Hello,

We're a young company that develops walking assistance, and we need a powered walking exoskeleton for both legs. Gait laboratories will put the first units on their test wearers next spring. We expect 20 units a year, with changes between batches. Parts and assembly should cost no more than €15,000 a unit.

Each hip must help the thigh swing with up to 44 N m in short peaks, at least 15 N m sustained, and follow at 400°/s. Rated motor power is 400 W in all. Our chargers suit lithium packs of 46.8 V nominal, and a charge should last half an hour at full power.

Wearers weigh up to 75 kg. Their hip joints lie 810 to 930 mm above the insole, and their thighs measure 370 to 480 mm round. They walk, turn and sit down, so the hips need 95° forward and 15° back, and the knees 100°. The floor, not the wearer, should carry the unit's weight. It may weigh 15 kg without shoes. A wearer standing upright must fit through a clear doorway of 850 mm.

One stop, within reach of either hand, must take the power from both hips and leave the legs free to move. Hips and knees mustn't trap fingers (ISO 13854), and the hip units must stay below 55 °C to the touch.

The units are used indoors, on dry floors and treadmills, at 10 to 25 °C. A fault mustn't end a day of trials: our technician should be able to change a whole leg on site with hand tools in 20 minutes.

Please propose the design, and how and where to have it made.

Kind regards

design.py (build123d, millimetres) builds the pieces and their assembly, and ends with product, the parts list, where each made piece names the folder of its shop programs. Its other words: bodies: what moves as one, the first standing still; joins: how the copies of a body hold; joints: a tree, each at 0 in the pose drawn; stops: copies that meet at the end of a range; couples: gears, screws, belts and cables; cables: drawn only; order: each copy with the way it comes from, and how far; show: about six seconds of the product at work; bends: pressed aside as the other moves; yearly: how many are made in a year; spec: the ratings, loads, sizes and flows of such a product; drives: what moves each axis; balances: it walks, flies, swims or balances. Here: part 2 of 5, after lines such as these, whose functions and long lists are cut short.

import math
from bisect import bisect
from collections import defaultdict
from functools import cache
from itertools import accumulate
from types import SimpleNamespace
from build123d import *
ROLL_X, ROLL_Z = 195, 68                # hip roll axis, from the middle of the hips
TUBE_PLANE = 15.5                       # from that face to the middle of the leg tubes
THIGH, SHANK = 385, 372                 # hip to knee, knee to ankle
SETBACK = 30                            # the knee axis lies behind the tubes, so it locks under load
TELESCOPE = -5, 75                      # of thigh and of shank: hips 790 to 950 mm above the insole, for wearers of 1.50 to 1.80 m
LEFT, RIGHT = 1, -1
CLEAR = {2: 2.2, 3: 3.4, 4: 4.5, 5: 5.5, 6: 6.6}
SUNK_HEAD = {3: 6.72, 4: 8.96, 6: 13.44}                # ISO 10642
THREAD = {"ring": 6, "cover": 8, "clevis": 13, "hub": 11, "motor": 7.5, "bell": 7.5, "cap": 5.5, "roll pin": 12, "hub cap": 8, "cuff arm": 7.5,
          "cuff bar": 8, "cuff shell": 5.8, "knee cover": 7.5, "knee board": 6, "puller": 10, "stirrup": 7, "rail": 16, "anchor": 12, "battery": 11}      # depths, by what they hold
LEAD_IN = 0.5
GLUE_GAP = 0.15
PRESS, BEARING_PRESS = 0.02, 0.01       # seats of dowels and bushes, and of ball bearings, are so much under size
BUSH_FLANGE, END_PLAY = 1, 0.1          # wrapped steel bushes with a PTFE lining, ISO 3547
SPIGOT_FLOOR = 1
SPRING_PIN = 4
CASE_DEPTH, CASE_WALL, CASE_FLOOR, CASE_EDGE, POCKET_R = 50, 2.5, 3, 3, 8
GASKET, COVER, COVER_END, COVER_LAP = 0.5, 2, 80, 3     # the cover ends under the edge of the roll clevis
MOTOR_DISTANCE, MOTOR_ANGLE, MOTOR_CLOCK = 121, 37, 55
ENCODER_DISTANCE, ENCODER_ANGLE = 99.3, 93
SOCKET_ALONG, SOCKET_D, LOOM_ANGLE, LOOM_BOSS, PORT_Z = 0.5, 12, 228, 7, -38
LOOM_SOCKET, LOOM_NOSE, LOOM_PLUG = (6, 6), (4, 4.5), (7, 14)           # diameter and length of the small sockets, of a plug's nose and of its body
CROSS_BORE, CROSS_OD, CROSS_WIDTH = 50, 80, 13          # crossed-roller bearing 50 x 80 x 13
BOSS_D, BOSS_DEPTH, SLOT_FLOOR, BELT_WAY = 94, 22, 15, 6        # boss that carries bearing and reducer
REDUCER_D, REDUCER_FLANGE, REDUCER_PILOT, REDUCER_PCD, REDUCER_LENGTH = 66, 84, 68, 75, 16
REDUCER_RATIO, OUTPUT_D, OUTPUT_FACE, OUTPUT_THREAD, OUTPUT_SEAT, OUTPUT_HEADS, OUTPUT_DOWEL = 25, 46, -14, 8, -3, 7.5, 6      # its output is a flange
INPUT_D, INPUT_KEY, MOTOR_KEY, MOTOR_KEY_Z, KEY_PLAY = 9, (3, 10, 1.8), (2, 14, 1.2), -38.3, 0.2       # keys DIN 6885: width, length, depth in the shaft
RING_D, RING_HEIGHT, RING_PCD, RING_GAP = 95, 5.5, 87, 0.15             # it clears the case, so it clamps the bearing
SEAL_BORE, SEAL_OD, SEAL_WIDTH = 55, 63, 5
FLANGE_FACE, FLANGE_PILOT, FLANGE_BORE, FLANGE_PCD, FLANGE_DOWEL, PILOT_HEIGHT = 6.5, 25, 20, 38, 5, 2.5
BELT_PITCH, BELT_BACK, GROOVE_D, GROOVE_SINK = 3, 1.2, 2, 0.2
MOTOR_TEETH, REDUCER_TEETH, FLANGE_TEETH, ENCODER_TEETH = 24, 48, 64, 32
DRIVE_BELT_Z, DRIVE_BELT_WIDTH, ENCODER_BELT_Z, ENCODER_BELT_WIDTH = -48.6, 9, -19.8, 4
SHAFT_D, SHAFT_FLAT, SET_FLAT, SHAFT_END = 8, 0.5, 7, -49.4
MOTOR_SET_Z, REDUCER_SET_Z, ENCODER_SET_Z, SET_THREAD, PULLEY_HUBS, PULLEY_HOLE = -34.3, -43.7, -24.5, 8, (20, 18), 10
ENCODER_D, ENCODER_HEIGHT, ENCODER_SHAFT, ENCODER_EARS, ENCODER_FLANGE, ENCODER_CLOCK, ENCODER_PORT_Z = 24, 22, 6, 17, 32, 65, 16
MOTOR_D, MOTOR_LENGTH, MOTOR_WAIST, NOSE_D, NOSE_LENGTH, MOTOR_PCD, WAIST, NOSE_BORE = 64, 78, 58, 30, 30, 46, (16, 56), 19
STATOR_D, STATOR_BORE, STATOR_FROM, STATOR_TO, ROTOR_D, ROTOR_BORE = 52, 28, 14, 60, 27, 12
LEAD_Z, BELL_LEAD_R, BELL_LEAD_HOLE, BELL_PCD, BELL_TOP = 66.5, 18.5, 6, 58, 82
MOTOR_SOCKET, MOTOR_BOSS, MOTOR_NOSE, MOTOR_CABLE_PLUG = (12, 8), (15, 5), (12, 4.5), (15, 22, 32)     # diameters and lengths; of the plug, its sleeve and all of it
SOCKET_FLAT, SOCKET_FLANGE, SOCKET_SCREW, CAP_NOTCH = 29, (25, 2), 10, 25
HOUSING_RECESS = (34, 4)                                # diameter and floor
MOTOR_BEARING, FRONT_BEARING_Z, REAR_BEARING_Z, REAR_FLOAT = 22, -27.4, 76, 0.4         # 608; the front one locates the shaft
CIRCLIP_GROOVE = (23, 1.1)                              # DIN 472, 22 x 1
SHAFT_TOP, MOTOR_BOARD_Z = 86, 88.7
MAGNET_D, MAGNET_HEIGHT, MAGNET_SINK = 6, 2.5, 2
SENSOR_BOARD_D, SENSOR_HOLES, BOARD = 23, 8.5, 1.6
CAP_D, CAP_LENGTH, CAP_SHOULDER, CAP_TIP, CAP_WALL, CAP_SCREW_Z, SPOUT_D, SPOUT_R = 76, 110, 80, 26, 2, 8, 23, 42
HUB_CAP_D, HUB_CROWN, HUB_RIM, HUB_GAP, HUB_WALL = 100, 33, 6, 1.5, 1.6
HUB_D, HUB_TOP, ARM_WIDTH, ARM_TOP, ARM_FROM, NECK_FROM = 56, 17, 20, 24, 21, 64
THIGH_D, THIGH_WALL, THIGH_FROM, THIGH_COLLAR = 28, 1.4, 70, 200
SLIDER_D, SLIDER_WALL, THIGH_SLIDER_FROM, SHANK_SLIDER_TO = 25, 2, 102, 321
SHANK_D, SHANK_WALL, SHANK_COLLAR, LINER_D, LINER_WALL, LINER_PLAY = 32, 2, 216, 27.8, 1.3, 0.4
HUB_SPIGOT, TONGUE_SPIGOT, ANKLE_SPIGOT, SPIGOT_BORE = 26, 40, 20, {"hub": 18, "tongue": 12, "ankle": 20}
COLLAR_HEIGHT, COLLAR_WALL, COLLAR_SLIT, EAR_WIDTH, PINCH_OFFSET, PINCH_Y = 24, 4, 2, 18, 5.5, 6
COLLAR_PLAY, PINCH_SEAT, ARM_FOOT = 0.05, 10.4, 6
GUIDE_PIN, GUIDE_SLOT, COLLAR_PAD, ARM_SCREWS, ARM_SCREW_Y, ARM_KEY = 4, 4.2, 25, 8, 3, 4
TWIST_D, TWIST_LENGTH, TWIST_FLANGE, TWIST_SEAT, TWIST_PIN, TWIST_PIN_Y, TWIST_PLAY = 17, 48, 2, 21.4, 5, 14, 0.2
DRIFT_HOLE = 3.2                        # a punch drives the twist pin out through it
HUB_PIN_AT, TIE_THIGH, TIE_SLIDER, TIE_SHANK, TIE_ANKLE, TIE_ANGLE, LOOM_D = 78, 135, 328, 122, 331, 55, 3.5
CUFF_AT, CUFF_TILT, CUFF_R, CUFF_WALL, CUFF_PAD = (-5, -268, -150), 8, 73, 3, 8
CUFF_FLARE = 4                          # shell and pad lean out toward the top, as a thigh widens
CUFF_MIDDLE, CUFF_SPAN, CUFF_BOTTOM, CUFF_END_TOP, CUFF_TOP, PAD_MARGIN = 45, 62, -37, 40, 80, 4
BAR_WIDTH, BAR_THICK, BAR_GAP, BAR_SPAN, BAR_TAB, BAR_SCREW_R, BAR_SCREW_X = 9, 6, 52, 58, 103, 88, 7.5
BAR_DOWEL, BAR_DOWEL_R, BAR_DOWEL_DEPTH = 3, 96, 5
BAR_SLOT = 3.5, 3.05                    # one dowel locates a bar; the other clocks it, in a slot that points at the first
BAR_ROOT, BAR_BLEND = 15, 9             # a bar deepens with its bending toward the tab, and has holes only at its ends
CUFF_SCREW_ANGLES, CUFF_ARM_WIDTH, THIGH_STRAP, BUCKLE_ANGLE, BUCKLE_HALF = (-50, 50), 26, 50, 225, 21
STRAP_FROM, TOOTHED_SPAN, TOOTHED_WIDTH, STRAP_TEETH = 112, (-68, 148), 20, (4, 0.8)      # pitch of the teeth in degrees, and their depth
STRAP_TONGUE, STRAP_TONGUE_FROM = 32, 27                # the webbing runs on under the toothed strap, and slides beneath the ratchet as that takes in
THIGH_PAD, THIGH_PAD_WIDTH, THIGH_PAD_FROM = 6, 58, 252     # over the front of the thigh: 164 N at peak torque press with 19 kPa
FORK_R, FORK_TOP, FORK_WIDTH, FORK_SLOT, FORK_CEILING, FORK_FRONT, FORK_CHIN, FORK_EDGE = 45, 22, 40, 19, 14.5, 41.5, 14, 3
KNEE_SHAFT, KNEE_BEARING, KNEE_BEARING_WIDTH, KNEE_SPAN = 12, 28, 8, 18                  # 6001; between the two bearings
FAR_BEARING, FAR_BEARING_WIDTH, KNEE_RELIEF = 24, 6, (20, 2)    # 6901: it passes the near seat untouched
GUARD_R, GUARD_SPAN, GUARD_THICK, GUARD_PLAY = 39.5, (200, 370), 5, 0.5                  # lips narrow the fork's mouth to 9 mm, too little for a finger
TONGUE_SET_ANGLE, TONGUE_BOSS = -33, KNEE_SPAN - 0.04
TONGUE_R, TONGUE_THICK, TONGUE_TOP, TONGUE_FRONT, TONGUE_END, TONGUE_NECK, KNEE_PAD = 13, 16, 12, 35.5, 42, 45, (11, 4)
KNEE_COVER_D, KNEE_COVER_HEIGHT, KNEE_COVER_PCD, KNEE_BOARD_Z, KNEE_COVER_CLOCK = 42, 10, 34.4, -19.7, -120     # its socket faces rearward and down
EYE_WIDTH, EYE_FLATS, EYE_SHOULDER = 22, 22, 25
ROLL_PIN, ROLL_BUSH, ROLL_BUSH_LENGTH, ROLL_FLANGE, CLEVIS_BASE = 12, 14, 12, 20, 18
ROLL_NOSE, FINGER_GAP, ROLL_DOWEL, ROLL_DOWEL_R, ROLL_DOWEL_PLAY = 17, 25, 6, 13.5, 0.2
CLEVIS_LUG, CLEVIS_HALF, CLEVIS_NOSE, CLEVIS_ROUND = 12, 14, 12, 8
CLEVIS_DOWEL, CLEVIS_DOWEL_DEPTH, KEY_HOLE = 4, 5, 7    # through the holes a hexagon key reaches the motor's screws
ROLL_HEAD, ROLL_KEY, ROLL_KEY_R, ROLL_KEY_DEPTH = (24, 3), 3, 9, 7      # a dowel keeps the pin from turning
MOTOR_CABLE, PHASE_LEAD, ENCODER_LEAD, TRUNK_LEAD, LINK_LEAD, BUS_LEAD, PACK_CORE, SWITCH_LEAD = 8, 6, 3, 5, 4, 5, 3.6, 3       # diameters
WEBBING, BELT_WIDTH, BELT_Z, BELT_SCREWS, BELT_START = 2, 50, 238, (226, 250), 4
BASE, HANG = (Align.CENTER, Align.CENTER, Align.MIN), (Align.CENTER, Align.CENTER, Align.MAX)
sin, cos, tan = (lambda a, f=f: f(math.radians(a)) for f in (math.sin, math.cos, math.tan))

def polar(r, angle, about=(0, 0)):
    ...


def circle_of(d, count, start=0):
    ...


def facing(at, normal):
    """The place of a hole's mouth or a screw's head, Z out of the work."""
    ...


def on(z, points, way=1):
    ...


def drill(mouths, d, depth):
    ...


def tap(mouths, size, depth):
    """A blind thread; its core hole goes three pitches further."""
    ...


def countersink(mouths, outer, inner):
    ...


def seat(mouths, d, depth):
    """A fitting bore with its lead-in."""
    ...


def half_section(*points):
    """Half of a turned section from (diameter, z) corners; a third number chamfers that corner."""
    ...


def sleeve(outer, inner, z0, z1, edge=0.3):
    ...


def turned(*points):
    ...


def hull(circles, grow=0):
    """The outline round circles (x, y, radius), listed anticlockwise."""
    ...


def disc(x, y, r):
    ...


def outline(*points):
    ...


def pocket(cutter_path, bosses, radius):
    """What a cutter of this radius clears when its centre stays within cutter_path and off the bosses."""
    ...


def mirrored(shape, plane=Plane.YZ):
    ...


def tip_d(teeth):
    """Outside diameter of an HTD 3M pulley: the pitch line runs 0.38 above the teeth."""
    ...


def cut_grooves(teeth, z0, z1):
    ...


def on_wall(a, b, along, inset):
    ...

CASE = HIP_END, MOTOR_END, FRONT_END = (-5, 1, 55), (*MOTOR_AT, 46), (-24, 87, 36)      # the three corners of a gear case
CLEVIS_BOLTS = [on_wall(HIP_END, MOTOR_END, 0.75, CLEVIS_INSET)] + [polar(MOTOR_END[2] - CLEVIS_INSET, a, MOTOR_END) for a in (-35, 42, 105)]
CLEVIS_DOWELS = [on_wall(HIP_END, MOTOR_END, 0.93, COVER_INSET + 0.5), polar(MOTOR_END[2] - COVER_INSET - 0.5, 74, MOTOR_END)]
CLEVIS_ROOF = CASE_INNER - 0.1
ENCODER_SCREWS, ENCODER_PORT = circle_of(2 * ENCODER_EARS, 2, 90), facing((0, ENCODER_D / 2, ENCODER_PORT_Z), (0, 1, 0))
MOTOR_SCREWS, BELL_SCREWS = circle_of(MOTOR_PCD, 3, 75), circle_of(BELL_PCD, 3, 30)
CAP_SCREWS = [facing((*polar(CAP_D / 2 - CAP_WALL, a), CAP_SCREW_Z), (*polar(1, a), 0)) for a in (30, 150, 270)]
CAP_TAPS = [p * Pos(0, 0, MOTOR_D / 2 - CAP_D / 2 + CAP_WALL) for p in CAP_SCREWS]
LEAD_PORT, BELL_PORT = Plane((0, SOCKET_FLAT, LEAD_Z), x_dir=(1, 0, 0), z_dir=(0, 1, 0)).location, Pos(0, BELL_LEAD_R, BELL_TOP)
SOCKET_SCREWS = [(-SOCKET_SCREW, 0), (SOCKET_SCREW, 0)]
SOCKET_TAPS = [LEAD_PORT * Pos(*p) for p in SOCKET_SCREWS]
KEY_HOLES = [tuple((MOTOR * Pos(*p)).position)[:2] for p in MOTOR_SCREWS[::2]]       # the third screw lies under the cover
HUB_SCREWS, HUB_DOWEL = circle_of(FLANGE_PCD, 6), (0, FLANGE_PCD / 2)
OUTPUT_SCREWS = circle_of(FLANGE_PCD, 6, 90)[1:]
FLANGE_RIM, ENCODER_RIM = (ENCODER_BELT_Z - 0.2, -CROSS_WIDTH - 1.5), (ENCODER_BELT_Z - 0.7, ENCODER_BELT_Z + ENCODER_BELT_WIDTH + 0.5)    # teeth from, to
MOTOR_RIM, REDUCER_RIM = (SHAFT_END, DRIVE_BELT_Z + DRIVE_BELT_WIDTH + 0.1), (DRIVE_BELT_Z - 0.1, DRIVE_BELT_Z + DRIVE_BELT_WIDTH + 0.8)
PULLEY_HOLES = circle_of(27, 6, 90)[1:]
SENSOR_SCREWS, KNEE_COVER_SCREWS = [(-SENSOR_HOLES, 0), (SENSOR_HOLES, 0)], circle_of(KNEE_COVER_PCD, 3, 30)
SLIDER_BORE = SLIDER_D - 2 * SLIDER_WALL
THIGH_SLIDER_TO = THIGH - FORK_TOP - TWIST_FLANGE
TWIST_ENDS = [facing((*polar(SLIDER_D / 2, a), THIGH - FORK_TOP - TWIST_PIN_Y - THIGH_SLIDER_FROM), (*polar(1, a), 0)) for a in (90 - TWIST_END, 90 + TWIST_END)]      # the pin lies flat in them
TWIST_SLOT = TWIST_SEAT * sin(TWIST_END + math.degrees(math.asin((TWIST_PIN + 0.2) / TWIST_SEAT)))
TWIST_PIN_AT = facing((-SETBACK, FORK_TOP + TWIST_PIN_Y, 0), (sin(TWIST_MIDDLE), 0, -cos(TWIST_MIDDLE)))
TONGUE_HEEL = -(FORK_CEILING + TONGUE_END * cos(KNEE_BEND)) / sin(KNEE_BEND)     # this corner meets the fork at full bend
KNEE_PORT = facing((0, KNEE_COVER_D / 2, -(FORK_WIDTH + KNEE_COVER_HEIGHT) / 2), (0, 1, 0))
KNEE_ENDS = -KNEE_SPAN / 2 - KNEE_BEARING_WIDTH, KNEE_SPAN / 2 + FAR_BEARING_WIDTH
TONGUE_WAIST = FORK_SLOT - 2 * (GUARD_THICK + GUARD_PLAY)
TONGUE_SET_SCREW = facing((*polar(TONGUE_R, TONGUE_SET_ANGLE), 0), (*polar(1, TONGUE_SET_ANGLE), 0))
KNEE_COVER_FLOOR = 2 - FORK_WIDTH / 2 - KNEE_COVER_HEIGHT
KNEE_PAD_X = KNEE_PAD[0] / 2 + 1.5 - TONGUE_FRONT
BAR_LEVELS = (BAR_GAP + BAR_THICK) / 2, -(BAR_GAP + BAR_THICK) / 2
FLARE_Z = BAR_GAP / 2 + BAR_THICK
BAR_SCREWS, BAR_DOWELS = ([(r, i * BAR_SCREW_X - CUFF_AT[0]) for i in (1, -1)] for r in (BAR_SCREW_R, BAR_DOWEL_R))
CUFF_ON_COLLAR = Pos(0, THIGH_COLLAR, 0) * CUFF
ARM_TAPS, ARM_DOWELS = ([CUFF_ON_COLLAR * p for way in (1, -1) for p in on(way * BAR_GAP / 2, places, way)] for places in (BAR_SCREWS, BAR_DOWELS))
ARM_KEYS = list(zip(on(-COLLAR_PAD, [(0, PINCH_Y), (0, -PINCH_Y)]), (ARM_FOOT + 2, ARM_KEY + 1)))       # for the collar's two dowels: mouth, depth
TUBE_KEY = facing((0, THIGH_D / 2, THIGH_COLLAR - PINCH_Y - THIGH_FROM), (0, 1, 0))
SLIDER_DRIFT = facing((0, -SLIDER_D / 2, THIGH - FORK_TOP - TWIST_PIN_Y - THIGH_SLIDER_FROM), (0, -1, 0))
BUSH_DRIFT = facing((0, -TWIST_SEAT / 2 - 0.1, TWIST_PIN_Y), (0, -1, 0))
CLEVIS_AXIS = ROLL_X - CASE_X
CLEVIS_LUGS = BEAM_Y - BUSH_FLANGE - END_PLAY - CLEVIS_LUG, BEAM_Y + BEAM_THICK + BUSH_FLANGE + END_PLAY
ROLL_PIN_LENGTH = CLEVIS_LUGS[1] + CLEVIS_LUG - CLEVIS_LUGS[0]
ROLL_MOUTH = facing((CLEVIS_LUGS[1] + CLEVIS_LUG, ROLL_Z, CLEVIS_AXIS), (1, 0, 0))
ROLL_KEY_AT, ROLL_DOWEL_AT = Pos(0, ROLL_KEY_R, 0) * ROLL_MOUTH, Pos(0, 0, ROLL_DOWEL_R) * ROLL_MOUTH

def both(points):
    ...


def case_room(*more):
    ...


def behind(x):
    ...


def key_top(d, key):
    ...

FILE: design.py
def pulley(section, teeth, teeth_from, teeth_to, set_z, bore, milled, key=None):
    """A key carries the torque; the set screw on it only keeps the pulley in its place."""
    with BuildPart() as wheel:
        revolve(section, Axis.Z)
        if milled:
            cut_grooves(teeth, teeth_from, teeth_to)
            drill([facing((0, 0, set_z), (0, -1, 0))], 4, bore / 2 + SET_THREAD)
            if key:
                Box(key[0], key_top(bore, key) + KEY_PLAY, 3 * CASE_DEPTH, align=(Align.CENTER, Align.MIN, Align.CENTER), mode=Mode.SUBTRACT)
            if teeth == REDUCER_TEETH:  # its set screw is reached between the teeth
                drill([facing((0, bore / 2 + SET_THREAD, set_z), (0, -1, 0))], CLEAR[4], tip_d(teeth))
                drill(on(teeth_to, PULLEY_HOLES), PULLEY_HOLE, teeth_to - teeth_from + 1)
    return wheel.part


def make_motor_pulley(milled=True):
    rim, top, hub = tip_d(MOTOR_TEETH), MOTOR_RIM[1], -NOSE_LENGTH - 0.5
    section = half_section((SHAFT_D, SHAFT_END, 0.3), (rim, SHAFT_END), (rim, top), (26, top), (26, top + 1), (PULLEY_HUBS[0], top + 1), (PULLEY_HUBS[0], hub, 0.3), (12, hub),
                           (12, FRONT_BEARING_Z), (SHAFT_D, FRONT_BEARING_Z, LEAD_IN))
    return pulley(section, MOTOR_TEETH, SHAFT_END, top, MOTOR_SET_Z, SHAFT_D, milled, MOTOR_KEY)


def make_reducer_pulley(milled=True):
    rim, (low, top) = tip_d(REDUCER_TEETH), REDUCER_RIM
    section = half_section((INPUT_D, low - 1, 0.3), (50, low - 1), (50, low), (rim, low), (rim, top), (INPUT_D, top, LEAD_IN))
    return pulley(section, REDUCER_TEETH, low, top, REDUCER_SET_Z, INPUT_D, milled, INPUT_KEY)


def make_encoder_pulley(milled=True):
    rim, (low, top) = tip_d(ENCODER_TEETH), ENCODER_RIM
    section = half_section((ENCODER_SHAFT, low - 8, 0.3), (PULLEY_HUBS[1], low - 8, 0.3), (PULLEY_HUBS[1], low), (rim, low), (rim, top), (33, top), (33, top + 1), (ENCODER_SHAFT, top + 1, LEAD_IN))
    return pulley(section, ENCODER_TEETH, low, top, ENCODER_SET_Z, ENCODER_SHAFT, milled)


def toothed_belt(distance, teeth, width):
    """Its teeth are drawn on the two free runs"""
    wheels = [(0, 0, tip_d(teeth[0]) / 2 + 0.02), (0, distance, tip_d(teeth[1]) / 2 + 0.02)]
    runs = [on_wall(*pair, k * BELT_PITCH / distance, 0.2) for pair in (wheels, wheels[::-1]) for k in range(4, int(distance / BELT_PITCH) - 3)]
    with BuildPart() as belt:
        with BuildSketch():
            add(hull(wheels, BELT_BACK))
            add(hull(wheels), mode=Mode.SUBTRACT)
            with Locations(*runs):
                Circle(0.85)
        extrude(amount=width)
    return belt.part


def make_drive_belt():
    return toothed_belt(MOTOR_DISTANCE, (REDUCER_TEETH, MOTOR_TEETH), DRIVE_BELT_WIDTH)


def make_encoder_belt():
    return toothed_belt(ENCODER_DISTANCE, (FLANGE_TEETH, ENCODER_TEETH), ENCODER_BELT_WIDTH)


def make_output_bearing_outer():
    return turned((62.1, -CROSS_WIDTH + 0.5), (68, -CROSS_WIDTH + 0.5), (68, -CROSS_WIDTH), (CROSS_OD, -CROSS_WIDTH, 0.6), (CROSS_OD, 0, 0.6), (68, 0), (68, -0.5), (62.1, -0.5))


def make_output_bearing_inner():
    return turned(sleeve(62, CROSS_BORE, -CROSS_WIDTH, 0, 0.6))


def make_lip_seal():  # drawn free: rim and lip are squeezed when it is fitted
    low, top, rim, lip = RING_HEIGHT - SEAL_WIDTH, RING_HEIGHT, SEAL_OD + 0.3, SEAL_BORE - 0.3
    return turned((rim, low, 0.3), (rim, top), (SEAL_BORE + 1.5, top), (lip, low + 1.6), (lip, low + 1.2), (SEAL_BORE + 2, low + 1.2), (SEAL_BORE + 3.5, top - 1), (SEAL_OD - 2, top - 1), (SEAL_OD - 2, low))


def make_reducer_housing():
    face, back = -BOSS_DEPTH, -BOSS_DEPTH - REDUCER_LENGTH
    with BuildPart() as housing:
        revolve(half_section((INPUT_D + 0.05, back), (REDUCER_D, back, 1), (REDUCER_D, face - 4), (REDUCER_FLANGE, face - 4, 0.3), (REDUCER_FLANGE, face, 0.3), (REDUCER_PILOT - 0.02, face),
                             (REDUCER_PILOT - 0.02, face + 1.5, 0.3), (50, face + 1.5), (50, face - 3), (14, face - 3), (14, back + 3), (INPUT_D + 0.05, back + 3)), Axis.Z)
        drill(on(face, circle_of(REDUCER_PCD, 6)), CLEAR[4], 4)
    return housing.part


def make_reducer_output():
    face = -BOSS_DEPTH
    with BuildPart() as carrier:
        revolve(half_section((0, face - 2.95), (49.95, face - 2.95), (49.95, face + 1.5), (OUTPUT_D - 0.02, face + 1.5), (OUTPUT_D - 0.02, OUTPUT_FACE, LEAD_IN), (0, OUTPUT_FACE)), Axis.Z)
        drill(on(OUTPUT_FACE, OUTPUT_SCREWS), 4, OUTPUT_THREAD)
        drill(on(OUTPUT_FACE, [HUB_DOWEL]), FLANGE_DOWEL + 0.01, OUTPUT_DOWEL + 1)
    return carrier.part


def key_shape(d, key, z, play=0):
    """A round-ended key that lies in the +Y side of a shaft."""
    with BuildPart() as part:
        with BuildSketch(Plane.XZ.offset(key[2] - d / 2)):
            with Locations((0, z)):
                SlotOverall(key[1] - play, key[0] - play, rotation=90)
        extrude(amount=-key[0])
    return part.part


def make_motor_key():
    return key_shape(SHAFT_D, MOTOR_KEY, MOTOR_KEY_Z, 0.01)


def shaft_flat(d, z0, z1):
    with Locations((0, d / 2 - SHAFT_FLAT, (z0 + z1) / 2)):
        Box(d, 1, z1 - z0, align=(Align.CENTER, Align.MIN, Align.CENTER), mode=Mode.SUBTRACT)


def make_reducer_input():  # sold with its key
    back = -BOSS_DEPTH - REDUCER_LENGTH
    with BuildPart() as shaft:
        revolve(half_section((0, SHAFT_END), (INPUT_D - 0.01, SHAFT_END, LEAD_IN), (INPUT_D - 0.01, back + 3.05), (13.9, back + 3.05), (13.9, -BOSS_DEPTH - 3.05), (0, -BOSS_DEPTH - 3.05)), Axis.Z)
        add(key_shape(INPUT_D, INPUT_KEY, REDUCER_SET_Z, 0.01))
    return shaft.part


def make_hip_encoder():
    with BuildPart() as can:
        revolve(half_section((ENCODER_SHAFT + 0.05, -8), (ENCODER_D, -8), (ENCODER_D, ENCODER_HEIGHT, 1.5), (0, ENCODER_HEIGHT), (0, 12), (12, 12), (12, 6), (ENCODER_SHAFT + 0.05, 6)), Axis.Z)
        with BuildSketch(Plane.XY.offset(-CASE_FLOOR)):
            SlotCenterToCenter(2 * ENCODER_EARS, 8, rotation=90)
            Circle(ENCODER_FLANGE / 2)
            Circle(ENCODER_D / 2 - 1, mode=Mode.SUBTRACT)
        extrude(amount=-5)
        drill(on(-CASE_FLOOR, ENCODER_SCREWS), 3, 5)
        drill([ENCODER_PORT], *LOOM_NOSE)  # its socket lies within the can, which so passes the case's slot
    return can.part


def make_hip_encoder_shaft():
    end = ENCODER_BELT_Z - 8.7
    with BuildPart() as shaft:
        revolve(half_section((0, end), (ENCODER_SHAFT - 0.01, end, LEAD_IN), (ENCODER_SHAFT - 0.01, 6.05), (11.9, 6.05), (11.9, 11.95), (0, 11.95)), Axis.Z)
        shaft_flat(ENCODER_SHAFT, end, end + 10)
    return shaft.part


# ---------------------------------------------------------------- motor
def make_motor_housing(milled=True):
    nose, top, bearing, front, (groove, width) = -NOSE_LENGTH, MOTOR_LENGTH, MOTOR_BEARING - BEARING_PRESS, FRONT_BEARING_Z, CIRCLIP_GROOVE
    with BuildPart() as housing:
        revolve(half_section((bearing, nose, LEAD_IN), (NOSE_D, nose, LEAD_IN), (NOSE_D, 0), (MOTOR_D, 0, LEAD_IN), (MOTOR_D, WAIST[0]), (MOTOR_WAIST, WAIST[0]), (MOTOR_WAIST, WAIST[1]), (MOTOR_D, WAIST[1]), (MOTOR_D, top, 0.3),
                             (STATOR_D, top, LEAD_IN), (STATOR_D, STATOR_FROM), (48, STATOR_FROM), (48, STATOR_FROM - 2), (HOUSING_RECESS[0], STATOR_FROM - 2), HOUSING_RECESS, (NOSE_BORE, HOUSING_RECESS[1]),
                             (NOSE_BORE, front + 7), (bearing, front + 7), (bearing, front), (groove, front), (groove, front - width), (bearing, front - width)), Axis.Z)
        if milled:
            tap(on(0, both(MOTOR_SCREWS), -1), 4, THREAD["motor"])  # three for the left drive, three for the right
            tap(on(top, BELL_SCREWS), 3, THREAD["bell"])
            tap(CAP_TAPS, 3, THREAD["cap"])
            with Locations((0, SOCKET_FLAT, WAIST[1])):
                Box(MOTOR_D, MOTOR_D, MOTOR_LENGTH, align=(Align.CENTER, Align.MIN, Align.MIN), mode=Mode.SUBTRACT)
            drill([LEAD_PORT], MOTOR_SOCKET[0] + 0.2, MOTOR_SOCKET[1])
            drill(SOCKET_TAPS, 2, MOTOR_SOCKET[1])
    return housing.part


def make_circlip():
    with BuildPart() as clip:
        with BuildSketch():
            add(arc_face(9.2, CIRCLIP_GROOVE[0] / 2, 18, 342))
            with Locations(polar(8.9, 22), polar(8.9, -22)):
                Circle(1.9)
                Circle(1, mode=Mode.SUBTRACT)
        extrude(amount=-1)
    return clip.part


def make_end_bell(milled=True):
    spigot, floor, boss, bearing = MOTOR_LENGTH - 4, REAR_BEARING_Z + 7 + REAR_FLOAT, MOTOR_BOARD_Z - 2, MOTOR_BEARING - BEARING_PRESS
    with BuildPart() as bell:
        revolve(half_section((bearing, spigot, LEAD_IN), (STATOR_D - 0.04, spigot, LEAD_IN), (STATOR_D - 0.04, MOTOR_LENGTH), (MOTOR_D, MOTOR_LENGTH), (MOTOR_D, BELL_TOP, LEAD_IN), (28, BELL_TOP),
                             (28, boss if milled else MOTOR_BOARD_Z), (10, boss if milled else MOTOR_BOARD_Z), (10, floor + 0.5), (19, floor + 0.5), (19, floor), (bearing, floor)), Axis.Z)
        if milled:
            with Locations(*on(boss, SENSOR_SCREWS)):
                Cylinder(2.25, 2, align=BASE)
            drill(on(MOTOR_BOARD_Z, SENSOR_SCREWS), 2, MOTOR_BOARD_Z - floor)
            drill(on(BELL_TOP, BELL_SCREWS), CLEAR[3], BELL_TOP - MOTOR_LENGTH)
            drill(on(BELL_TOP, [(0, BELL_LEAD_R)]), BELL_LEAD_HOLE, BELL_TOP - spigot)
    return bell.part


def make_motor_shaft(milled=True):
    shoulder, cup = FRONT_BEARING_Z + 7, MAGNET_D + 0.05
    with BuildPart() as shaft:
        revolve(half_section((0, SHAFT_END), (SHAFT_D - 0.01, SHAFT_END, LEAD_IN), (SHAFT_D - 0.01, FRONT_BEARING_Z - 0.5), (SHAFT_D, FRONT_BEARING_Z), (SHAFT_D, shoulder), (ROTOR_BORE, shoulder, 0.3),
                             (ROTOR_BORE, REAR_BEARING_Z, 0.3), (SHAFT_D, REAR_BEARING_Z), (SHAFT_D, SHAFT_TOP, 0.3), (cup, SHAFT_TOP), (cup, SHAFT_TOP - MAGNET_SINK), (0, SHAFT_TOP - MAGNET_SINK)), Axis.Z)
        if milled:
            add(key_shape(SHAFT_D, MOTOR_KEY, MOTOR_KEY_Z), mode=Mode.SUBTRACT)
    return shaft.part


def make_stator():
    with BuildPart() as stator:
        revolve(sleeve(STATOR_D - 0.05, STATOR_BORE, STATOR_FROM, STATOR_TO, 0.6), Axis.Z)
        with BuildSketch(Plane.XY.offset(STATOR_FROM)):
            with PolarLocations(STATOR_BORE / 2 + 3, 12, 15):
                Rectangle(10, 1.2)
        extrude(amount=STATOR_TO - STATOR_FROM, mode=Mode.SUBTRACT)
    return stator.part


def make_rotor():
    return turned(sleeve(ROTOR_D, ROTOR_BORE + 0.04, STATOR_FROM + 2, STATOR_TO - 2, LEAD_IN))


def make_sensor_board():
    with BuildPart() as board:
        Cylinder(SENSOR_BOARD_D / 2, BOARD, align=BASE)
        drill(on(BOARD, SENSOR_SCREWS), CLEAR[2], BOARD)
    return board.part


def make_motor_cap():
    def skin(inset):
        r, top = CAP_D / 2 - inset, CAP_LENGTH - inset
        with BuildSketch(Plane.XZ) as half:
            with BuildLine():
                Polyline((0, 0.5), (r, 0.5), (r, CAP_SHOULDER))
                Spline((r, CAP_SHOULDER), (CAP_TIP / 2, top - 3), (0, top), tangents=((0, 1), (-1, 0)))
                Line((0, top), (0, 0.5))
            make_face()
        return half.sketch

    spout = facing((0, SPOUT_R, LEAD_Z), (0, 1, 0))
    with BuildPart() as cap:
        revolve(skin(0), Axis.Z)
        with Locations(spout):
            Cone(SPOUT_D / 2 + 2, SPOUT_D / 2 - 1, 14, align=HANG)
        revolve(skin(CAP_WALL), Axis.Z, mode=Mode.SUBTRACT)
        revolve(half_section((MOTOR_D + 0.4, 0.5, 1), (CAP_D - CAP_WALL, 0.5), (CAP_D - CAP_WALL, 14), (MOTOR_D + 0.4, 14)), Axis.Z)
        extrude(arc_face(SOCKET_FLAT, CAP_D / 2 - CAP_WALL, 90 - CAP_NOTCH, 90 + CAP_NOTCH), 15, dir=(0, 0, 1), mode=Mode.SUBTRACT)  # the socket passes here
        with Locations(*CAP_SCREWS):  # pads that bear on the motor
            Cylinder(3.5, CAP_D / 2 - CAP_WALL - MOTOR_D / 2, align=HANG)
        drill([p * Pos(0, 0, CAP_WALL + 1) for p in CAP_SCREWS], 6.5, CAP_WALL + 1)
        drill(CAP_SCREWS, CLEAR[3], 5)
        drill([spout], MOTOR_CABLE_PLUG[0] + 1.5, 14)
    return cap.part


def sunk_socket(size, nose):
    return turned((0, -size[1]), (size[0], -size[1], 0.4), (size[0], 0), (nose[0], 0), (nose[0], -nose[1]), (0, -nose[1]))


def cable_plug(nose, body, cable):
    """Its coupling screws into the socket; a boot grips the cable."""
    return turned((0, 0.5 - nose[1]), (nose[0], 0.5 - nose[1], 0.4), (nose[0], 0), (body[0], 0, (body[0] - nose[0]) / 2 - 0.7), (body[0], 0.7 * body[1]), (cable + 1, body[1]), (0, body[1]))


def make_motor_socket():
    (body, length), (boss, top), (nose, depth), (span, thick) = MOTOR_SOCKET, MOTOR_BOSS, MOTOR_NOSE, SOCKET_FLANGE
    with BuildPart() as socket:
        with BuildSketch():
            RectangleRounded(span, boss + 1, 5)
        extrude(amount=thick)
        revolve(half_section((0, -length), (body, -length, LEAD_IN), (body, 0), (boss, 0), (boss, top, 0.3), (0, top)), Axis.Z)
        drill(on(top, [(0, 0)]), nose, depth)
        drill(on(thick, SOCKET_SCREWS), CLEAR[2], thick)
    return socket.part


def make_motor_cable_plug():
    (nose, depth), (d, sleeve_top, length) = MOTOR_NOSE, MOTOR_CABLE_PLUG
    with BuildPart() as body:
        revolve(half_section((0, 0.5 - depth), (nose, 0.5 - depth, 0.4), (nose, 0), (d, 0, LEAD_IN), (d, sleeve_top, LEAD_IN), (d - 2, sleeve_top), (MOTOR_CABLE + 1, length), (0, length)), Axis.Z)
        drill(on(sleeve_top, circle_of(d + 1, 12)), 2, sleeve_top - 9)  # flutes for the fingers
    return body.part


def make_loom_socket():
    return sunk_socket(LOOM_SOCKET, LOOM_NOSE)


def make_loom_plug():
    return cable_plug(LOOM_NOSE, LOOM_PLUG, LOOM_D)


def make_blanking_plug():
    return turned((0, -5), (KEY_HOLE + 0.3, -5, LEAD_IN), (KEY_HOLE + 0.3, 0), (KEY_HOLE + 2, 0), (KEY_HOLE + 2, 1, 0.4), (0, 1))

def make_bell_grommet():
    return turned((4, -8.5), (BELL_LEAD_HOLE, -8.5, 0.3), (BELL_LEAD_HOLE, 0), (8, 0), (8, 1, 0.3), (4, 1))


def make_sensor_socket():  # M12 panel socket, with its thread inside the case
    return turned((0, -13), (SOCKET_D, -13, LEAD_IN), (SOCKET_D, 0), (17, 0), (17, 3, LEAD_IN), (SOCKET_D, 3), (SOCKET_D, 12), (0, 12))


def thin_nut(d, flats, height):
    with BuildPart() as nut:
        with BuildSketch():
            RegularPolygon(flats / 2, 6, major_radius=False)
            Circle(d / 2, mode=Mode.SUBTRACT)
        extrude(amount=height)
    return nut.part


def make_socket_nut():
    return thin_nut(SOCKET_D, 14, 3)


def make_charge_nut():
    return thin_nut(8, 13, 4)


def make_sensor_plug():
    return turned((SOCKET_D, 4), (15, 4, LEAD_IN), (15, 14), (14, 14), (14, 38), (9, 48), (8, 56), (0, 56), (0, 12), (SOCKET_D, 12))


def make_rocker_switch():
    with BuildPart() as switch:
        Box(19, 12.7, 11, align=HANG)
        Box(21, 15, 2, align=BASE)
        with Locations((0, 0, -11)):
            Box(7.8, 4.8, 6.1, align=HANG)
        extrude(Plane.XZ * outline((-8.3, 2), (8.3, 2), (8.3, 5), (-8.3, 3)), 5, both=True)
    return switch.part


def make_roll_clevis(side):  # it closes the rear of the gear case, and stands on its rim, metal on metal
    base, nose, rear = CLEVIS_AXIS + CLEVIS_BASE, CLEVIS_AXIS - CLEVIS_NOSE, CLEVIS_LUGS[1] + CLEVIS_LUG
    with BuildPart() as clevis:
        with BuildSketch(Plane.XY.offset(base)):
            add(hull([(*on_wall(HIP_END, MOTOR_END, 0.4, 4), 4), (rear - 2, ROLL_Z - CLEVIS_HALF - 2, 4), (rear - 2, ROLL_Z + CLEVIS_HALF + 2, 4), MOTOR_END, FRONT_END]))
            add(behind(COVER_END - COVER_LAP), mode=Mode.INTERSECT)
        extrude(amount=-CASE_DEPTH - base)
        with BuildSketch(Plane.XY.offset(CLEVIS_ROOF)):
            add(behind(0))
            add(behind(COVER_END), mode=Mode.SUBTRACT)
            add(case_room())
        extrude(amount=-CASE_DEPTH - CLEVIS_ROOF, mode=Mode.SUBTRACT)
        for x in CLEVIS_LUGS:
            with Locations((x + CLEVIS_LUG / 2, ROLL_Z, base)):
                Box(CLEVIS_LUG, 2 * CLEVIS_HALF, base - nose, align=HANG)
        fillet(clevis.edges().filter_by(Axis.X).group_by(Axis.Z)[0], CLEVIS_ROUND)
        seat([ROLL_MOUTH], ROLL_PIN, ROLL_PIN_LENGTH)
        drill([ROLL_KEY_AT], ROLL_KEY - PRESS, ROLL_KEY_DEPTH)
        drill([ROLL_DOWEL_AT], ROLL_DOWEL - PRESS, ROLL_PIN_LENGTH)
        drill(on(base, CLEVIS_BOLTS, -1), CLEAR[6], -CASE_DEPTH - base)
        countersink(on(base, CLEVIS_BOLTS, -1), SUNK_HEAD[6], CLEAR[6])
        drill(on(base, KEY_HOLES, -1), KEY_HOLE, -CASE_DEPTH - base)
        drill(on(-CASE_DEPTH, CLEVIS_DOWELS), CLEVIS_DOWEL + PRESS, CLEVIS_DOWEL_DEPTH)
    return clevis.part if side == LEFT else mirrored(clevis.part)


def make_left_roll_clevis():
    return make_roll_clevis(LEFT)


def make_right_roll_clevis():
    return make_roll_clevis(RIGHT)


def make_roll_pin(drilled=True):
    head, high = ROLL_HEAD
    with BuildPart() as pin:
        revolve(half_section((0, high), (head, high, LEAD_IN), (head, 0), (ROLL_PIN - 0.02, 0), (ROLL_PIN - 0.02, -ROLL_PIN_LENGTH, LEAD_IN), (0, -ROLL_PIN_LENGTH)), Axis.Z)
        if drilled:
            tap(on(-ROLL_PIN_LENGTH, [(0, 0)], -1), 6, THREAD["roll pin"])
            drill(on(high, [(0, ROLL_KEY_R)]), ROLL_KEY + 0.1, high)
    return pin.part


def flanged_bush(bore, outside, length, flange):
    return turned((bore + 0.03, BUSH_FLANGE, 0.3), (flange, BUSH_FLANGE), (flange, 0), (outside, 0), (outside, BUSH_FLANGE - length, 0.4), (bore + 0.03, BUSH_FLANGE - length))


def make_roll_bush():
    return flanged_bush(ROLL_PIN, ROLL_BUSH, ROLL_BUSH_LENGTH, ROLL_FLANGE)


# ================================================================ thigh
def spigot(d, length, bore=0):
    """A stub along Z with a lead-in at its end."""
    return turned((0, 0), (d, 0), (d, length, LEAD_IN), *([(bore, length), (bore, SPIGOT_FLOOR), (0, SPIGOT_FLOOR)] if bore else [(0, length)]))


def make_hip_hub():
    neck = facing((0, -NECK_FROM, TUBE_PLANE), (0, -1, 0))
    with BuildPart() as hub:
        with BuildSketch(Plane.XY.offset(FLANGE_FACE)):
            Circle(HUB_D / 2)
            Rectangle(ARM_WIDTH, NECK_FROM, align=(Align.CENTER, Align.MAX))
            fillet(vertices().filter_by_position(Axis.Y, -HUB_D / 2, -1), 6)
        extrude(amount=HUB_TOP - FLANGE_FACE)
        with BuildSketch(Plane.XY.offset(HUB_TOP)):  # arm, and the boss for the cap
            with Locations((0, -ARM_FROM)):
                Rectangle(ARM_WIDTH, NECK_FROM - ARM_FROM, align=(Align.CENTER, Align.MAX))
            fillet(vertices().group_by(Axis.Y)[-1], 6)
            Circle(6)
        extrude(amount=ARM_TOP - HUB_TOP)
        with Locations(neck):
            Cylinder(THIGH_D / 2, THIGH_FROM - NECK_FROM, align=BASE)
        add(neck * Pos(0, 0, THIGH_FROM - NECK_FROM) * spigot(THIGH_D - 2 * THIGH_WALL - GLUE_GAP, HUB_SPIGOT, SPIGOT_BORE["hub"]))
        seat(on(FLANGE_FACE, [(0, 0)], -1), FLANGE_PILOT, PILOT_HEIGHT + 0.5)
        drill(on(HUB_TOP, HUB_SCREWS), CLEAR[5], HUB_TOP - FLANGE_FACE)
        drill(on(HUB_TOP, [HUB_DOWEL]), FLANGE_DOWEL + PRESS, HUB_TOP - FLANGE_FACE)
        tap(on(ARM_TOP, [(0, 0)]), 4, THREAD["hub cap"])
        drill(on(TUBE_PLANE + THIGH_D / 2, [(0, -HUB_PIN_AT)]), SPRING_PIN, THIGH_D)
    return hub.part


def make_hub_cap():
    def dome(inset):
        r, crown = HUB_CAP_D / 2 - inset, HUB_CROWN - inset
        with BuildSketch(Plane.XZ) as half:
            with BuildLine():
                Polyline((0, crown), (0, HUB_GAP - inset), (r, HUB_GAP - inset), (r, HUB_RIM))
                EllipticalCenterArc((0, HUB_RIM), r, crown - HUB_RIM, start_angle=0, arc_size=90)
            make_face()
        return half.sketch

    def neck(inset):
        arches = []
        for y, half, top in ((-NECK_FROM + 0.3 - inset, 15.4, 30.8), (-54, 16.2, 30.6), (-44, 19, 30.3), (-32, 23, 29.9), (-16, 24, 29)):
            with BuildSketch(Plane.XZ.offset(-y)) as arch:
                with BuildLine():
                    EllipticalCenterArc((0, TUBE_PLANE + 1), half - inset, top - inset - TUBE_PLANE - 1, start_angle=0, arc_size=180)
                    Polyline((inset - half, TUBE_PLANE + 1), (inset - half, HUB_GAP - inset), (half - inset, HUB_GAP - inset), (half - inset, TUBE_PLANE + 1))
                make_face()
            arches.append(arch.sketch.face())
        return arches

    with BuildPart() as cap:
        revolve(dome(0), Axis.Z)
        loft(neck(0))
        revolve(dome(HUB_WALL), Axis.Z, mode=Mode.SUBTRACT)
        loft(neck(HUB_WALL), mode=Mode.SUBTRACT)
        with Locations((0, 0, ARM_TOP)):
            Cylinder(6, HUB_CROWN - 1 - ARM_TOP, align=BASE)
        drill(on(HUB_CROWN + 1, [(0, 0)]), 8.4, 3.5)
        drill(on(HUB_CROWN, [(0, 0)]), CLEAR[4], HUB_CROWN - ARM_TOP)
    return cap.part


def tube(d, wall, length, pin_at=None, slots=()):
    """A leg tube from Z = 0 to length; its slots (middle, length, width, rotation) lie on the +Y side."""
    with BuildPart() as part:
        with BuildSketch():
            Circle(d / 2)
            Circle(d / 2 - wall, mode=Mode.SUBTRACT)
        extrude(amount=length)
        if pin_at:
            drill([facing((0, d / 2, pin_at), (0, 1, 0))], SPRING_PIN, d)
        for z, overall, width, rotation in slots:
            with BuildSketch(Plane.XZ):
                with Locations((0, z)):
                    SlotOverall(overall, width, rotation=rotation)
            extrude(amount=-d, mode=Mode.SUBTRACT)
    return part.part


def guide_slot(pin_at, way):  # keeps the knee in line and ends the telescope's travel
    return pin_at + way * sum(TELESCOPE) / 2, TELESCOPE[1] - TELESCOPE[0] + GUIDE_SLOT - 0.1, GUIDE_SLOT, 90


def make_thigh_tube(drilled=True):
    with BuildPart() as outer:
        add(tube(THIGH_D, THIGH_WALL, THIGH_COLLAR - THIGH_FROM, drilled and HUB_PIN_AT - THIGH_FROM))
        if drilled:  # the collar's dowel
            drill([TUBE_KEY], GUIDE_PIN + 0.1, 2 * THIGH_WALL)
    return outer.part


def make_thigh_slider(milled=True):
    length = THIGH_SLIDER_TO - THIGH_SLIDER_FROM
    slots = [guide_slot(THIGH_COLLAR + PINCH_Y - THIGH_SLIDER_FROM, -1), (length + TWIST_FLANGE - TWIST_PIN_Y, TWIST_SLOT, TWIST_PIN + 0.2, 0)]
    with BuildPart() as slider:
        add(tube(SLIDER_D, SLIDER_WALL, length, slots=slots if milled else ()))
        seat(on(length, [(0, 0)]), TWIST_SEAT, TWIST_LENGTH - TWIST_FLANGE)
        if milled:
            drill([SLIDER_DRIFT], DRIFT_HOLE, 2 * SLIDER_WALL)
            drill(TWIST_ENDS, TWIST_PIN + 0.2, 2 * SLIDER_WALL)
    return slider.part


def make_twist_bush(milled=True):
    with BuildPart() as bush:
        revolve(half_section((TWIST_D + TWIST_PLAY, 0, LEAD_IN), (SLIDER_D, 0, 0.3), (SLIDER_D, TWIST_FLANGE), (TWIST_SEAT + 0.09, TWIST_FLANGE), (TWIST_SEAT + 0.09, TWIST_LENGTH - 1, LEAD_IN), (TWIST_D + TWIST_PLAY, TWIST_LENGTH - 1)), Axis.Z)
        if milled:
            with BuildSketch(Plane.XZ):
                with Locations((0, TWIST_PIN_Y)):
                    SlotOverall(TWIST_SLOT + 1.5, TWIST_PIN + 1)
            extrude(amount=-SLIDER_D, mode=Mode.SUBTRACT)
            drill([BUSH_DRIFT], DRIFT_HOLE + 0.8, 4)
    return bush.part


def pinch_screws(d):
    return [facing((-EAR_WIDTH / 2, y, d / 2 + PINCH_OFFSET), (-1, 0, 0)) for y in (PINCH_Y, -PINCH_Y)]


def collar(d, way, pad):
    """Grips the outer tube of diameter d on one side (way) and the slider on the other; a cross slit lets each half close by itself."""
    back = COLLAR_PAD if pad else d / 2 + COLLAR_WALL
    with BuildPart() as part:
        with BuildSketch(Plane.XZ):
            Circle(d / 2 + COLLAR_WALL)
            Rectangle(EAR_WIDTH, d / 2 + 2 * PINCH_OFFSET, align=(Align.CENTER, Align.MIN))
            if pad:
                Rectangle(CUFF_ARM_WIDTH, back, align=(Align.CENTER, Align.MAX))
            fillet([v for v in vertices() if abs(math.hypot(v.X, v.Y) - d / 2 - COLLAR_WALL) < 0.01 and abs(v.Y) > 1], 4.5)
        extrude(amount=COLLAR_HEIGHT / 2, both=True)
        seat([facing((0, way * COLLAR_HEIGHT / 2, 0), (0, way, 0))], d + COLLAR_PLAY, COLLAR_HEIGHT / 2)
        seat([facing((0, -way * COLLAR_HEIGHT / 2, 0), (0, -way, 0))], SLIDER_D + COLLAR_PLAY, COLLAR_HEIGHT)
        Box(COLLAR_SLIT, COLLAR_HEIGHT, d, align=BASE, mode=Mode.SUBTRACT)
        Box(2 * d, COLLAR_SLIT, d, align=BASE, mode=Mode.SUBTRACT)
        drill([p * Pos(0, 0, 10) for p in pinch_screws(d)], PINCH_SEAT, 10)
        drill(pinch_screws(d), CLEAR[5], EAR_WIDTH / 2)
        drill(pinch_screws(d), 5, EAR_WIDTH)
        drill(on(-back, [(0, -way * PINCH_Y), *[(0, way * PINCH_Y)] * pad], -1), GUIDE_PIN - PRESS, back)
        if pad:
            tap(on(-back, both([(ARM_SCREWS, ARM_SCREW_Y)]), -1), 4, THREAD["cuff arm"])
    return part.part


def make_thigh_collar():
    return collar(THIGH_D, 1, True)


def make_shank_collar():
    return collar(SHANK_D, -1, False)


def make_clamp_lever():
    with BuildPart() as lever:
        revolve(half_section((0, -16), (5, -16, LEAD_IN), (5, 0), (10, 0), (10, 4), (12, 4), (12, 15, 1.5), (0, 15)), Axis.Z)
        extrude(Pos(0, 0, 9) * hull([(0, 0, 4.5), (0, 28, 3.5)]), 5, dir=(0, 0, 1))
    return lever.part


def make_cuff_arm():
    in_collar = lambda r, z: tuple((CUFF_ON_COLLAR * Pos(r, 0, z)).position)[1:]
    near, far, half, foot = CUFF_R + BAR_WIDTH + 1, BAR_TAB, BAR_GAP / 2, -COLLAR_PAD
    with BuildPart() as arm:
        with BuildSketch(Plane.YZ):
            Polygon((10, foot), (-26, foot), in_collar(far, 6), in_collar(far, -half), in_collar(near, -half), in_collar(near, half), in_collar(far - 3, half), (-6, foot - ARM_FOOT), (10, foot - ARM_FOOT), align=None)
            fillet([v for v in vertices() if min(math.dist((v.X, v.Y), p) for p in (in_collar(far, 6), in_collar(far - 3, half), (-6, foot - ARM_FOOT))) < 0.01], 5.5)
        extrude(amount=CUFF_ARM_WIDTH / 2, both=True)
        drill(on(foot, both([(ARM_SCREWS, ARM_SCREW_Y)])), CLEAR[4], ARM_FOOT)
        tap(ARM_TAPS, 4, THREAD["cuff bar"])
        for mouth, depth in ARM_KEYS:
            drill([mouth], GUIDE_PIN + PRESS, depth)
        drill(ARM_DOWELS, BAR_DOWEL - PRESS, BAR_DOWEL_DEPTH + 1.5)
    return arm.part


def cuff_screws(z):
    return [facing((*polar(CUFF_R - CUFF_WALL, a), z), (*polar(-1, a), 0)) for a in CUFF_SCREW_ANGLES]


def arc_face(inner, outer, start, end):
    a, b = (Edge.make_three_point_arc(*(polar(r, start + (end - start) * k / 2) for k in range(3))) for r in (inner, outer))
    return Face(Wire([a, Edge.make_line(a @ 1, b @ 1), b, Edge.make_line(b @ 0, a @ 0)]))


def make_cuff_bar(drilled=True):
    with BuildPart() as bar:
        with BuildSketch():
            with BuildLine():
                inside = [polar(CUFF_R, CUFF_MIDDLE + k * BAR_SPAN) for k in (-1, 0, 1)]
                outside = [polar(CUFF_R + depth, CUFF_MIDDLE + k * BAR_SPAN) for k, depth in ((-1, BAR_ROOT), (0, BAR_ROOT - 2), (1, BAR_WIDTH))]
                for arc in (inside, outside):
                    ThreePointArc(*arc)
                for end in (0, -1):
                    Line(inside[end], outside[end])
            make_face()
            with Locations((CUFF_R + 1, -CUFF_AT[0])):
                Rectangle(BAR_TAB - 3 - CUFF_R - 1, CUFF_ARM_WIDTH, align=(Align.MIN, Align.CENTER))
            fillet(vertices().sort_by_distance((CUFF_R + BAR_ROOT, CUFF_ARM_WIDTH / 2 - CUFF_AT[0], 0))[0], BAR_BLEND)
            fillet(vertices().group_by(Axis.X)[-1], 3)
        extrude(amount=BAR_THICK / 2, both=True)
        if drilled:
            drill(on(BAR_THICK / 2, BAR_SCREWS), CLEAR[4], BAR_THICK)
            drill(on(BAR_THICK / 2, BAR_DOWELS[:1]), BAR_DOWEL + PRESS, BAR_THICK)
            with BuildSketch():
                with Locations(BAR_DOWELS[1]):
                    SlotOverall(*BAR_SLOT, rotation=90)
            extrude(amount=BAR_THICK / 2, both=True, mode=Mode.SUBTRACT)
            tap([Rot(0, 0, CUFF_MIDDLE) * p * Pos(0, 0, 0.1 - CUFF_WALL) for p in cuff_screws(0)], 3, THREAD["cuff shell"] + 0.1)
    return bar.part


def cuff_top(share, margin):
    """Height of the cuff's arched top edge; share runs from -1 to 1 across it."""
    return margin + CUFF_TOP - (CUFF_TOP - CUFF_END_TOP) * share ** 2


def cuff_ribs(span, section):
    return [Rot(0, 0, span * k / 8) * Plane.XZ.location * outline(*section(k / 8)) for k in range(-8, 9)]


def make_cuff_shell():
    def section(share):  # a wedge behind the bars, an even wall above them
        inside, top = lambda z: CUFF_R - CUFF_WALL + (z - FLARE_Z) * tan(CUFF_FLARE) * cos(CUFF_SPAN * share), cuff_top(share, 0)
        return (inside(CUFF_BOTTOM), CUFF_BOTTOM), (CUFF_R, CUFF_BOTTOM), (CUFF_R, FLARE_Z), (inside(top) + CUFF_WALL, top), (inside(top), top)

    with BuildPart() as shell:
        loft(cuff_ribs(CUFF_SPAN, section))
        mouths = [p for z in BAR_LEVELS for p in cuff_screws(z)]
        drill([p * Pos(0, 0, 1) for p in mouths], CLEAR[3], CUFF_WALL + 2)
        drill([p * Pos(0, 0, 8.5) for p in mouths], SUNK_HEAD[3] + 1, 8)
        countersink([p * Pos(0, 0, 0.5) for p in mouths], SUNK_HEAD[3] + 1, CLEAR[3])
    return shell.part


def make_cuff_pad():
    outer, inner, bottom = CUFF_R - CUFF_WALL, CUFF_R - CUFF_WALL - CUFF_PAD, CUFF_BOTTOM - PAD_MARGIN
    with BuildPart() as pad:
        loft(cuff_ribs(CUFF_SPAN + PAD_MARGIN, lambda share: ((inner, bottom), (outer, bottom), (outer, cuff_top(share, PAD_MARGIN)), (inner, cuff_top(share, PAD_MARGIN)))))
    return pad.part


def make_thigh_strap():  # from the inside of the thigh it runs round the shell and over the front, to the ratchet
    with BuildPart() as strap:
        extrude(arc_face(CUFF_R, CUFF_R + WEBBING, STRAP_FROM, 360 + BUCKLE_HALF), THIGH_STRAP / 2, both=True)
        extrude(arc_face(CUFF_R, CUFF_R + WEBBING, STRAP_TONGUE_FROM, STRAP_FROM), STRAP_TONGUE / 2, both=True)
    return strap.part


def make_thigh_pad():
    with BuildPart() as pad:
        extrude(arc_face(CUFF_R - THIGH_PAD, CUFF_R, THIGH_PAD_FROM, 360 + BUCKLE_HALF), THIGH_PAD_WIDTH / 2, both=True)
    return pad.part


def make_toothed_strap():  # sewn to the webbing behind the thigh, it crosses the inside of the thigh and runs through the ratchet
    r, (pitch, depth) = CUFF_R + WEBBING, STRAP_TEETH
    with BuildPart() as strap:
        with BuildSketch():
            add(arc_face(r, r + WEBBING, *TOOTHED_SPAN))
            with Locations(*[Rot(0, 0, a) for a in range(TOOTHED_SPAN[0] + 2 * pitch, STRAP_FROM - BUCKLE_HALF, pitch)]):
                Polygon((r + WEBBING - depth, -1), (r + WEBBING + depth, -1), (r + WEBBING + depth, 5), align=None, mode=Mode.SUBTRACT)
        extrude(amount=TOOTHED_WIDTH / 2, both=True)
    return strap.part


def make_ratchet_buckle():
    r = CUFF_R + WEBBING
    with BuildPart() as buckle:
        extrude(arc_face(r, r + 9, -BUCKLE_HALF, BUCKLE_HALF), 14, both=True)
        fillet(buckle.edges().filter_by(GeomType.LINE).filter_by(Axis.Z, reverse=True), 3)
        extrude(arc_face(r - 1, r + 10, -16, 16), 8.2, both=True, mode=Mode.SUBTRACT)
        extrude(arc_face(r - 1, r + WEBBING + 0.2, -2 * BUCKLE_HALF, 2 * BUCKLE_HALF), TOOTHED_WIDTH / 2 + 0.2, both=True, mode=Mode.SUBTRACT)
    return buckle.part


def make_ratchet_lever():
    r = CUFF_R + WEBBING
    with BuildPart() as lever:
        extrude(arc_face(r + 4, r + 12, -14, 14), 8, both=True)
        fillet(lever.edges().filter_by(GeomType.LINE).filter_by(Axis.Z, reverse=True), 7.5)
        extrude(outline((r + WEBBING - STRAP_TEETH[1] + 0.1, -0.95), (r + 5, -0.95), (r + 5, 4)), 7, both=True)  # its sprung pawl lies in a tooth
    return lever.part


def cable_tie(d):
    rings = [(0, 0, d / 2), (0, (d + LOOM_D) / 2 + 0.3, LOOM_D / 2 + 0.3)]
    with BuildPart() as tie:
        with BuildSketch():
            add(hull(rings, 1))
            with Locations((0, -d / 2)):
                Rectangle(5, 4, align=(Align.CENTER, Align.MAX))
            add(hull(rings), mode=Mode.SUBTRACT)
        extrude(amount=1.8, both=True)
    return tie.part


def make_pin_band():
    return turned((THIGH_D, -5), (THIGH_D + 1.6, -5), (THIGH_D + 1.6, 5), (THIGH_D, 5))


def make_thigh_tie():
    return cable_tie(THIGH_D)


def make_reducer_tie():  # keeps the loom off the drive belt
    return cable_tie(REDUCER_D)


def make_slider_tie():
    return cable_tie(SLIDER_D)


def make_shank_tie():
    return cable_tie(SHANK_D)


# ================================================================ knee and shank
def make_knee_fork(side):
    half, bottom = FORK_WIDTH / 2, Plane.XZ.offset(FORK_R)
    with BuildPart() as fork:
        with BuildSketch():
            with BuildLine():
                CenterArc((0, 0), FORK_R, 180, 180)
                Polyline((FORK_R, 0), (FORK_R, FORK_TOP), (-FORK_R, FORK_TOP), (-FORK_R, 0))
            make_face()
        extrude(amount=half, both=True)
        fillet(fork.edges().filter_by(Axis.Z, reverse=True), FORK_EDGE)
        with BuildSketch(bottom):
            with Locations((-FORK_FRONT, 0)):
                RectangleRounded(3 * FORK_R, FORK_SLOT, 6.5, align=(Align.MIN, Align.CENTER))
        extrude(amount=-FORK_R - FORK_CEILING, mode=Mode.SUBTRACT)
        with BuildSketch(bottom):
            Rectangle(3 * FORK_R, FORK_SLOT)
        extrude(amount=FORK_CHIN - FORK_R, mode=Mode.SUBTRACT)
        # twist journal and bearing seats
        add(facing((-SETBACK, FORK_TOP, 0), (0, 1, 0)) * spigot(TWIST_D, TWIST_LENGTH - 2))
        drill([TWIST_PIN_AT * Pos(0, 0, TWIST_D / 2)], TWIST_PIN - PRESS, TWIST_D)
        seat(on(-half, [(0, 0)], -1), KNEE_BEARING, half)  # H7: the near bearing slides in on its shaft
        seat(on(FORK_SLOT / 2, [(0, 0)], -1), FAR_BEARING - BEARING_PRESS, KNEE_ENDS[1] - FORK_SLOT / 2)
        drill(on(KNEE_ENDS[1], [(0, 0)], -1), *KNEE_RELIEF)  # room for the hooks of a puller
        tap(on(-half, KNEE_COVER_SCREWS, -1), 3, THREAD["knee cover"])
    return fork.part if side == LEFT else mirrored(fork.part)


def make_left_knee_fork():
    return make_knee_fork(LEFT)


def make_right_knee_fork():
    return make_knee_fork(RIGHT)


def make_knee_tongue():
    neck, front = facing((-SETBACK, -TONGUE_END, 0), (0, -1, 0)), -SETBACK - SLIDER_D / 2
    with BuildPart() as tongue:
        with BuildSketch():
            with BuildLine():
                Polyline(polar(TONGUE_R, -27), (-TONGUE_HEEL, -TONGUE_END), (front, -TONGUE_END), (-TONGUE_FRONT, -18), (-TONGUE_FRONT, TONGUE_TOP), (-5, TONGUE_TOP), (0, TONGUE_R))
                RadiusArc((0, TONGUE_R), polar(TONGUE_R, -27), TONGUE_R)
            make_face()
            for corner in ((-TONGUE_FRONT, -18), (-5, TONGUE_TOP)):
                fillet(vertices().sort_by_distance((*corner, 0))[0], 12)
        extrude(amount=TONGUE_THICK / 2, both=True)
        for way in (1, -1):  # grooves in which the guards run
            with BuildSketch(Plane.XY.offset(way * TONGUE_WAIST / 2)):
                Circle(FORK_R + GUARD_PLAY)
                Circle(GUARD_R - GUARD_PLAY, mode=Mode.SUBTRACT)
            extrude(amount=way * TONGUE_THICK, mode=Mode.SUBTRACT)
        Cylinder(7.8, TONGUE_BOSS)
        with Locations(neck):
            Cylinder(SLIDER_D / 2 - 0.1, TONGUE_NECK - TONGUE_END, align=BASE)
        add(neck * Pos(0, 0, TONGUE_NECK - TONGUE_END) * spigot(SLIDER_BORE - GLUE_GAP, TONGUE_SPIGOT, SPIGOT_BORE["tongue"]))
        seat(on(TONGUE_BOSS / 2, [(0, 0)]), KNEE_SHAFT + PRESS, FORK_SLOT)
        countersink(on(-TONGUE_BOSS / 2, [(0, 0)], -1), KNEE_SHAFT + PRESS + 2 * LEAD_IN, KNEE_SHAFT + PRESS)
        drill([TONGUE_SET_SCREW * Pos(0, 0, 1)], 5, TONGUE_R)
        drill([facing((KNEE_PAD_X, TONGUE_TOP, 0), (0, 1, 0))], KNEE_PAD[0], TONGUE_TOP + KNEE_PAD[1] - FORK_CEILING)
        drill(on(SLIDER_D / 2, [(-SETBACK, -TONGUE_NECK - TONGUE_SPIGOT / 2)]), SPRING_PIN, SLIDER_D)
    return tongue.part


def make_knee_pad():
    with BuildPart() as pad:
        Cylinder(KNEE_PAD[0] / 2 - 0.2, KNEE_PAD[1], align=BASE)
    return pad.part


def make_knee_guard():
    with BuildPart() as guard:
        extrude(arc_face(GUARD_R, FORK_R, *GUARD_SPAN), GUARD_THICK / 2, both=True)
    return guard.part


def make_knee_shaft(milled=True):  # k5 in the near bearing, h6 beyond it; a thread under the magnet draws both out together
    (near, far), cup = KNEE_ENDS, MAGNET_D + 0.05
    with BuildPart() as shaft:
        revolve(half_section((0, far), (KNEE_SHAFT - 0.01, far, LEAD_IN), (KNEE_SHAFT - 0.01, 0.5 - KNEE_SPAN / 2), (KNEE_SHAFT, -KNEE_SPAN / 2), (KNEE_SHAFT, near, LEAD_IN), (cup, near),
                             (cup, near + MAGNET_SINK), (0, near + MAGNET_SINK)), Axis.Z)
        if milled:
            tap(on(near, [(0, 0)], -1), 4, THREAD["puller"])
            shaft_flat(KNEE_SHAFT, -SET_FLAT / 2, SET_FLAT / 2)
    return shaft.part


def make_knee_cover(milled=True):  # holds the inner bearing and the angle sensor
    face, room = -FORK_WIDTH / 2, SENSOR_BOARD_D / 2 + 0.5
    shelf, floor, back = KNEE_BOARD_Z - BOARD, KNEE_COVER_FLOOR, face - KNEE_COVER_HEIGHT
    with BuildPart() as cover:
        revolve(half_section((0, back), (KNEE_COVER_D, back, 1), (KNEE_COVER_D, face), (KNEE_BEARING - 0.06, face), (KNEE_BEARING - 0.06, face + 3, 0.3), (2 * room, face + 3), (2 * room, shelf), (0, shelf)), Axis.Z)
        if milled:
            extrude(Pos(0, 0, shelf) * pocket(disc(0, 0, room - 2.2), [(*p, 2.5) for p in SENSOR_SCREWS], 2.2), shelf - floor, dir=(0, 0, -1), mode=Mode.SUBTRACT)
            tap(on(shelf, SENSOR_SCREWS), 2, THREAD["knee board"])
            drill(on(face, KNEE_COVER_SCREWS), CLEAR[3], KNEE_COVER_HEIGHT)
            drill([KNEE_PORT], LOOM_SOCKET[0], 11)
    return cover.part


def make_shank_slider():
    return tube(SLIDER_D, SLIDER_WALL, SHANK_SLIDER_TO - TONGUE_NECK, TONGUE_SPIGOT / 2, [guide_slot(SHANK_COLLAR - PINCH_Y - TONGUE_NECK, 1)])


def make_shank_tube():
    length = SHANK - EYE_SHOULDER - SHANK_COLLAR
    return tube(SHANK_D, SHANK_WALL, length, length - ANKLE_SPIGOT / 2)
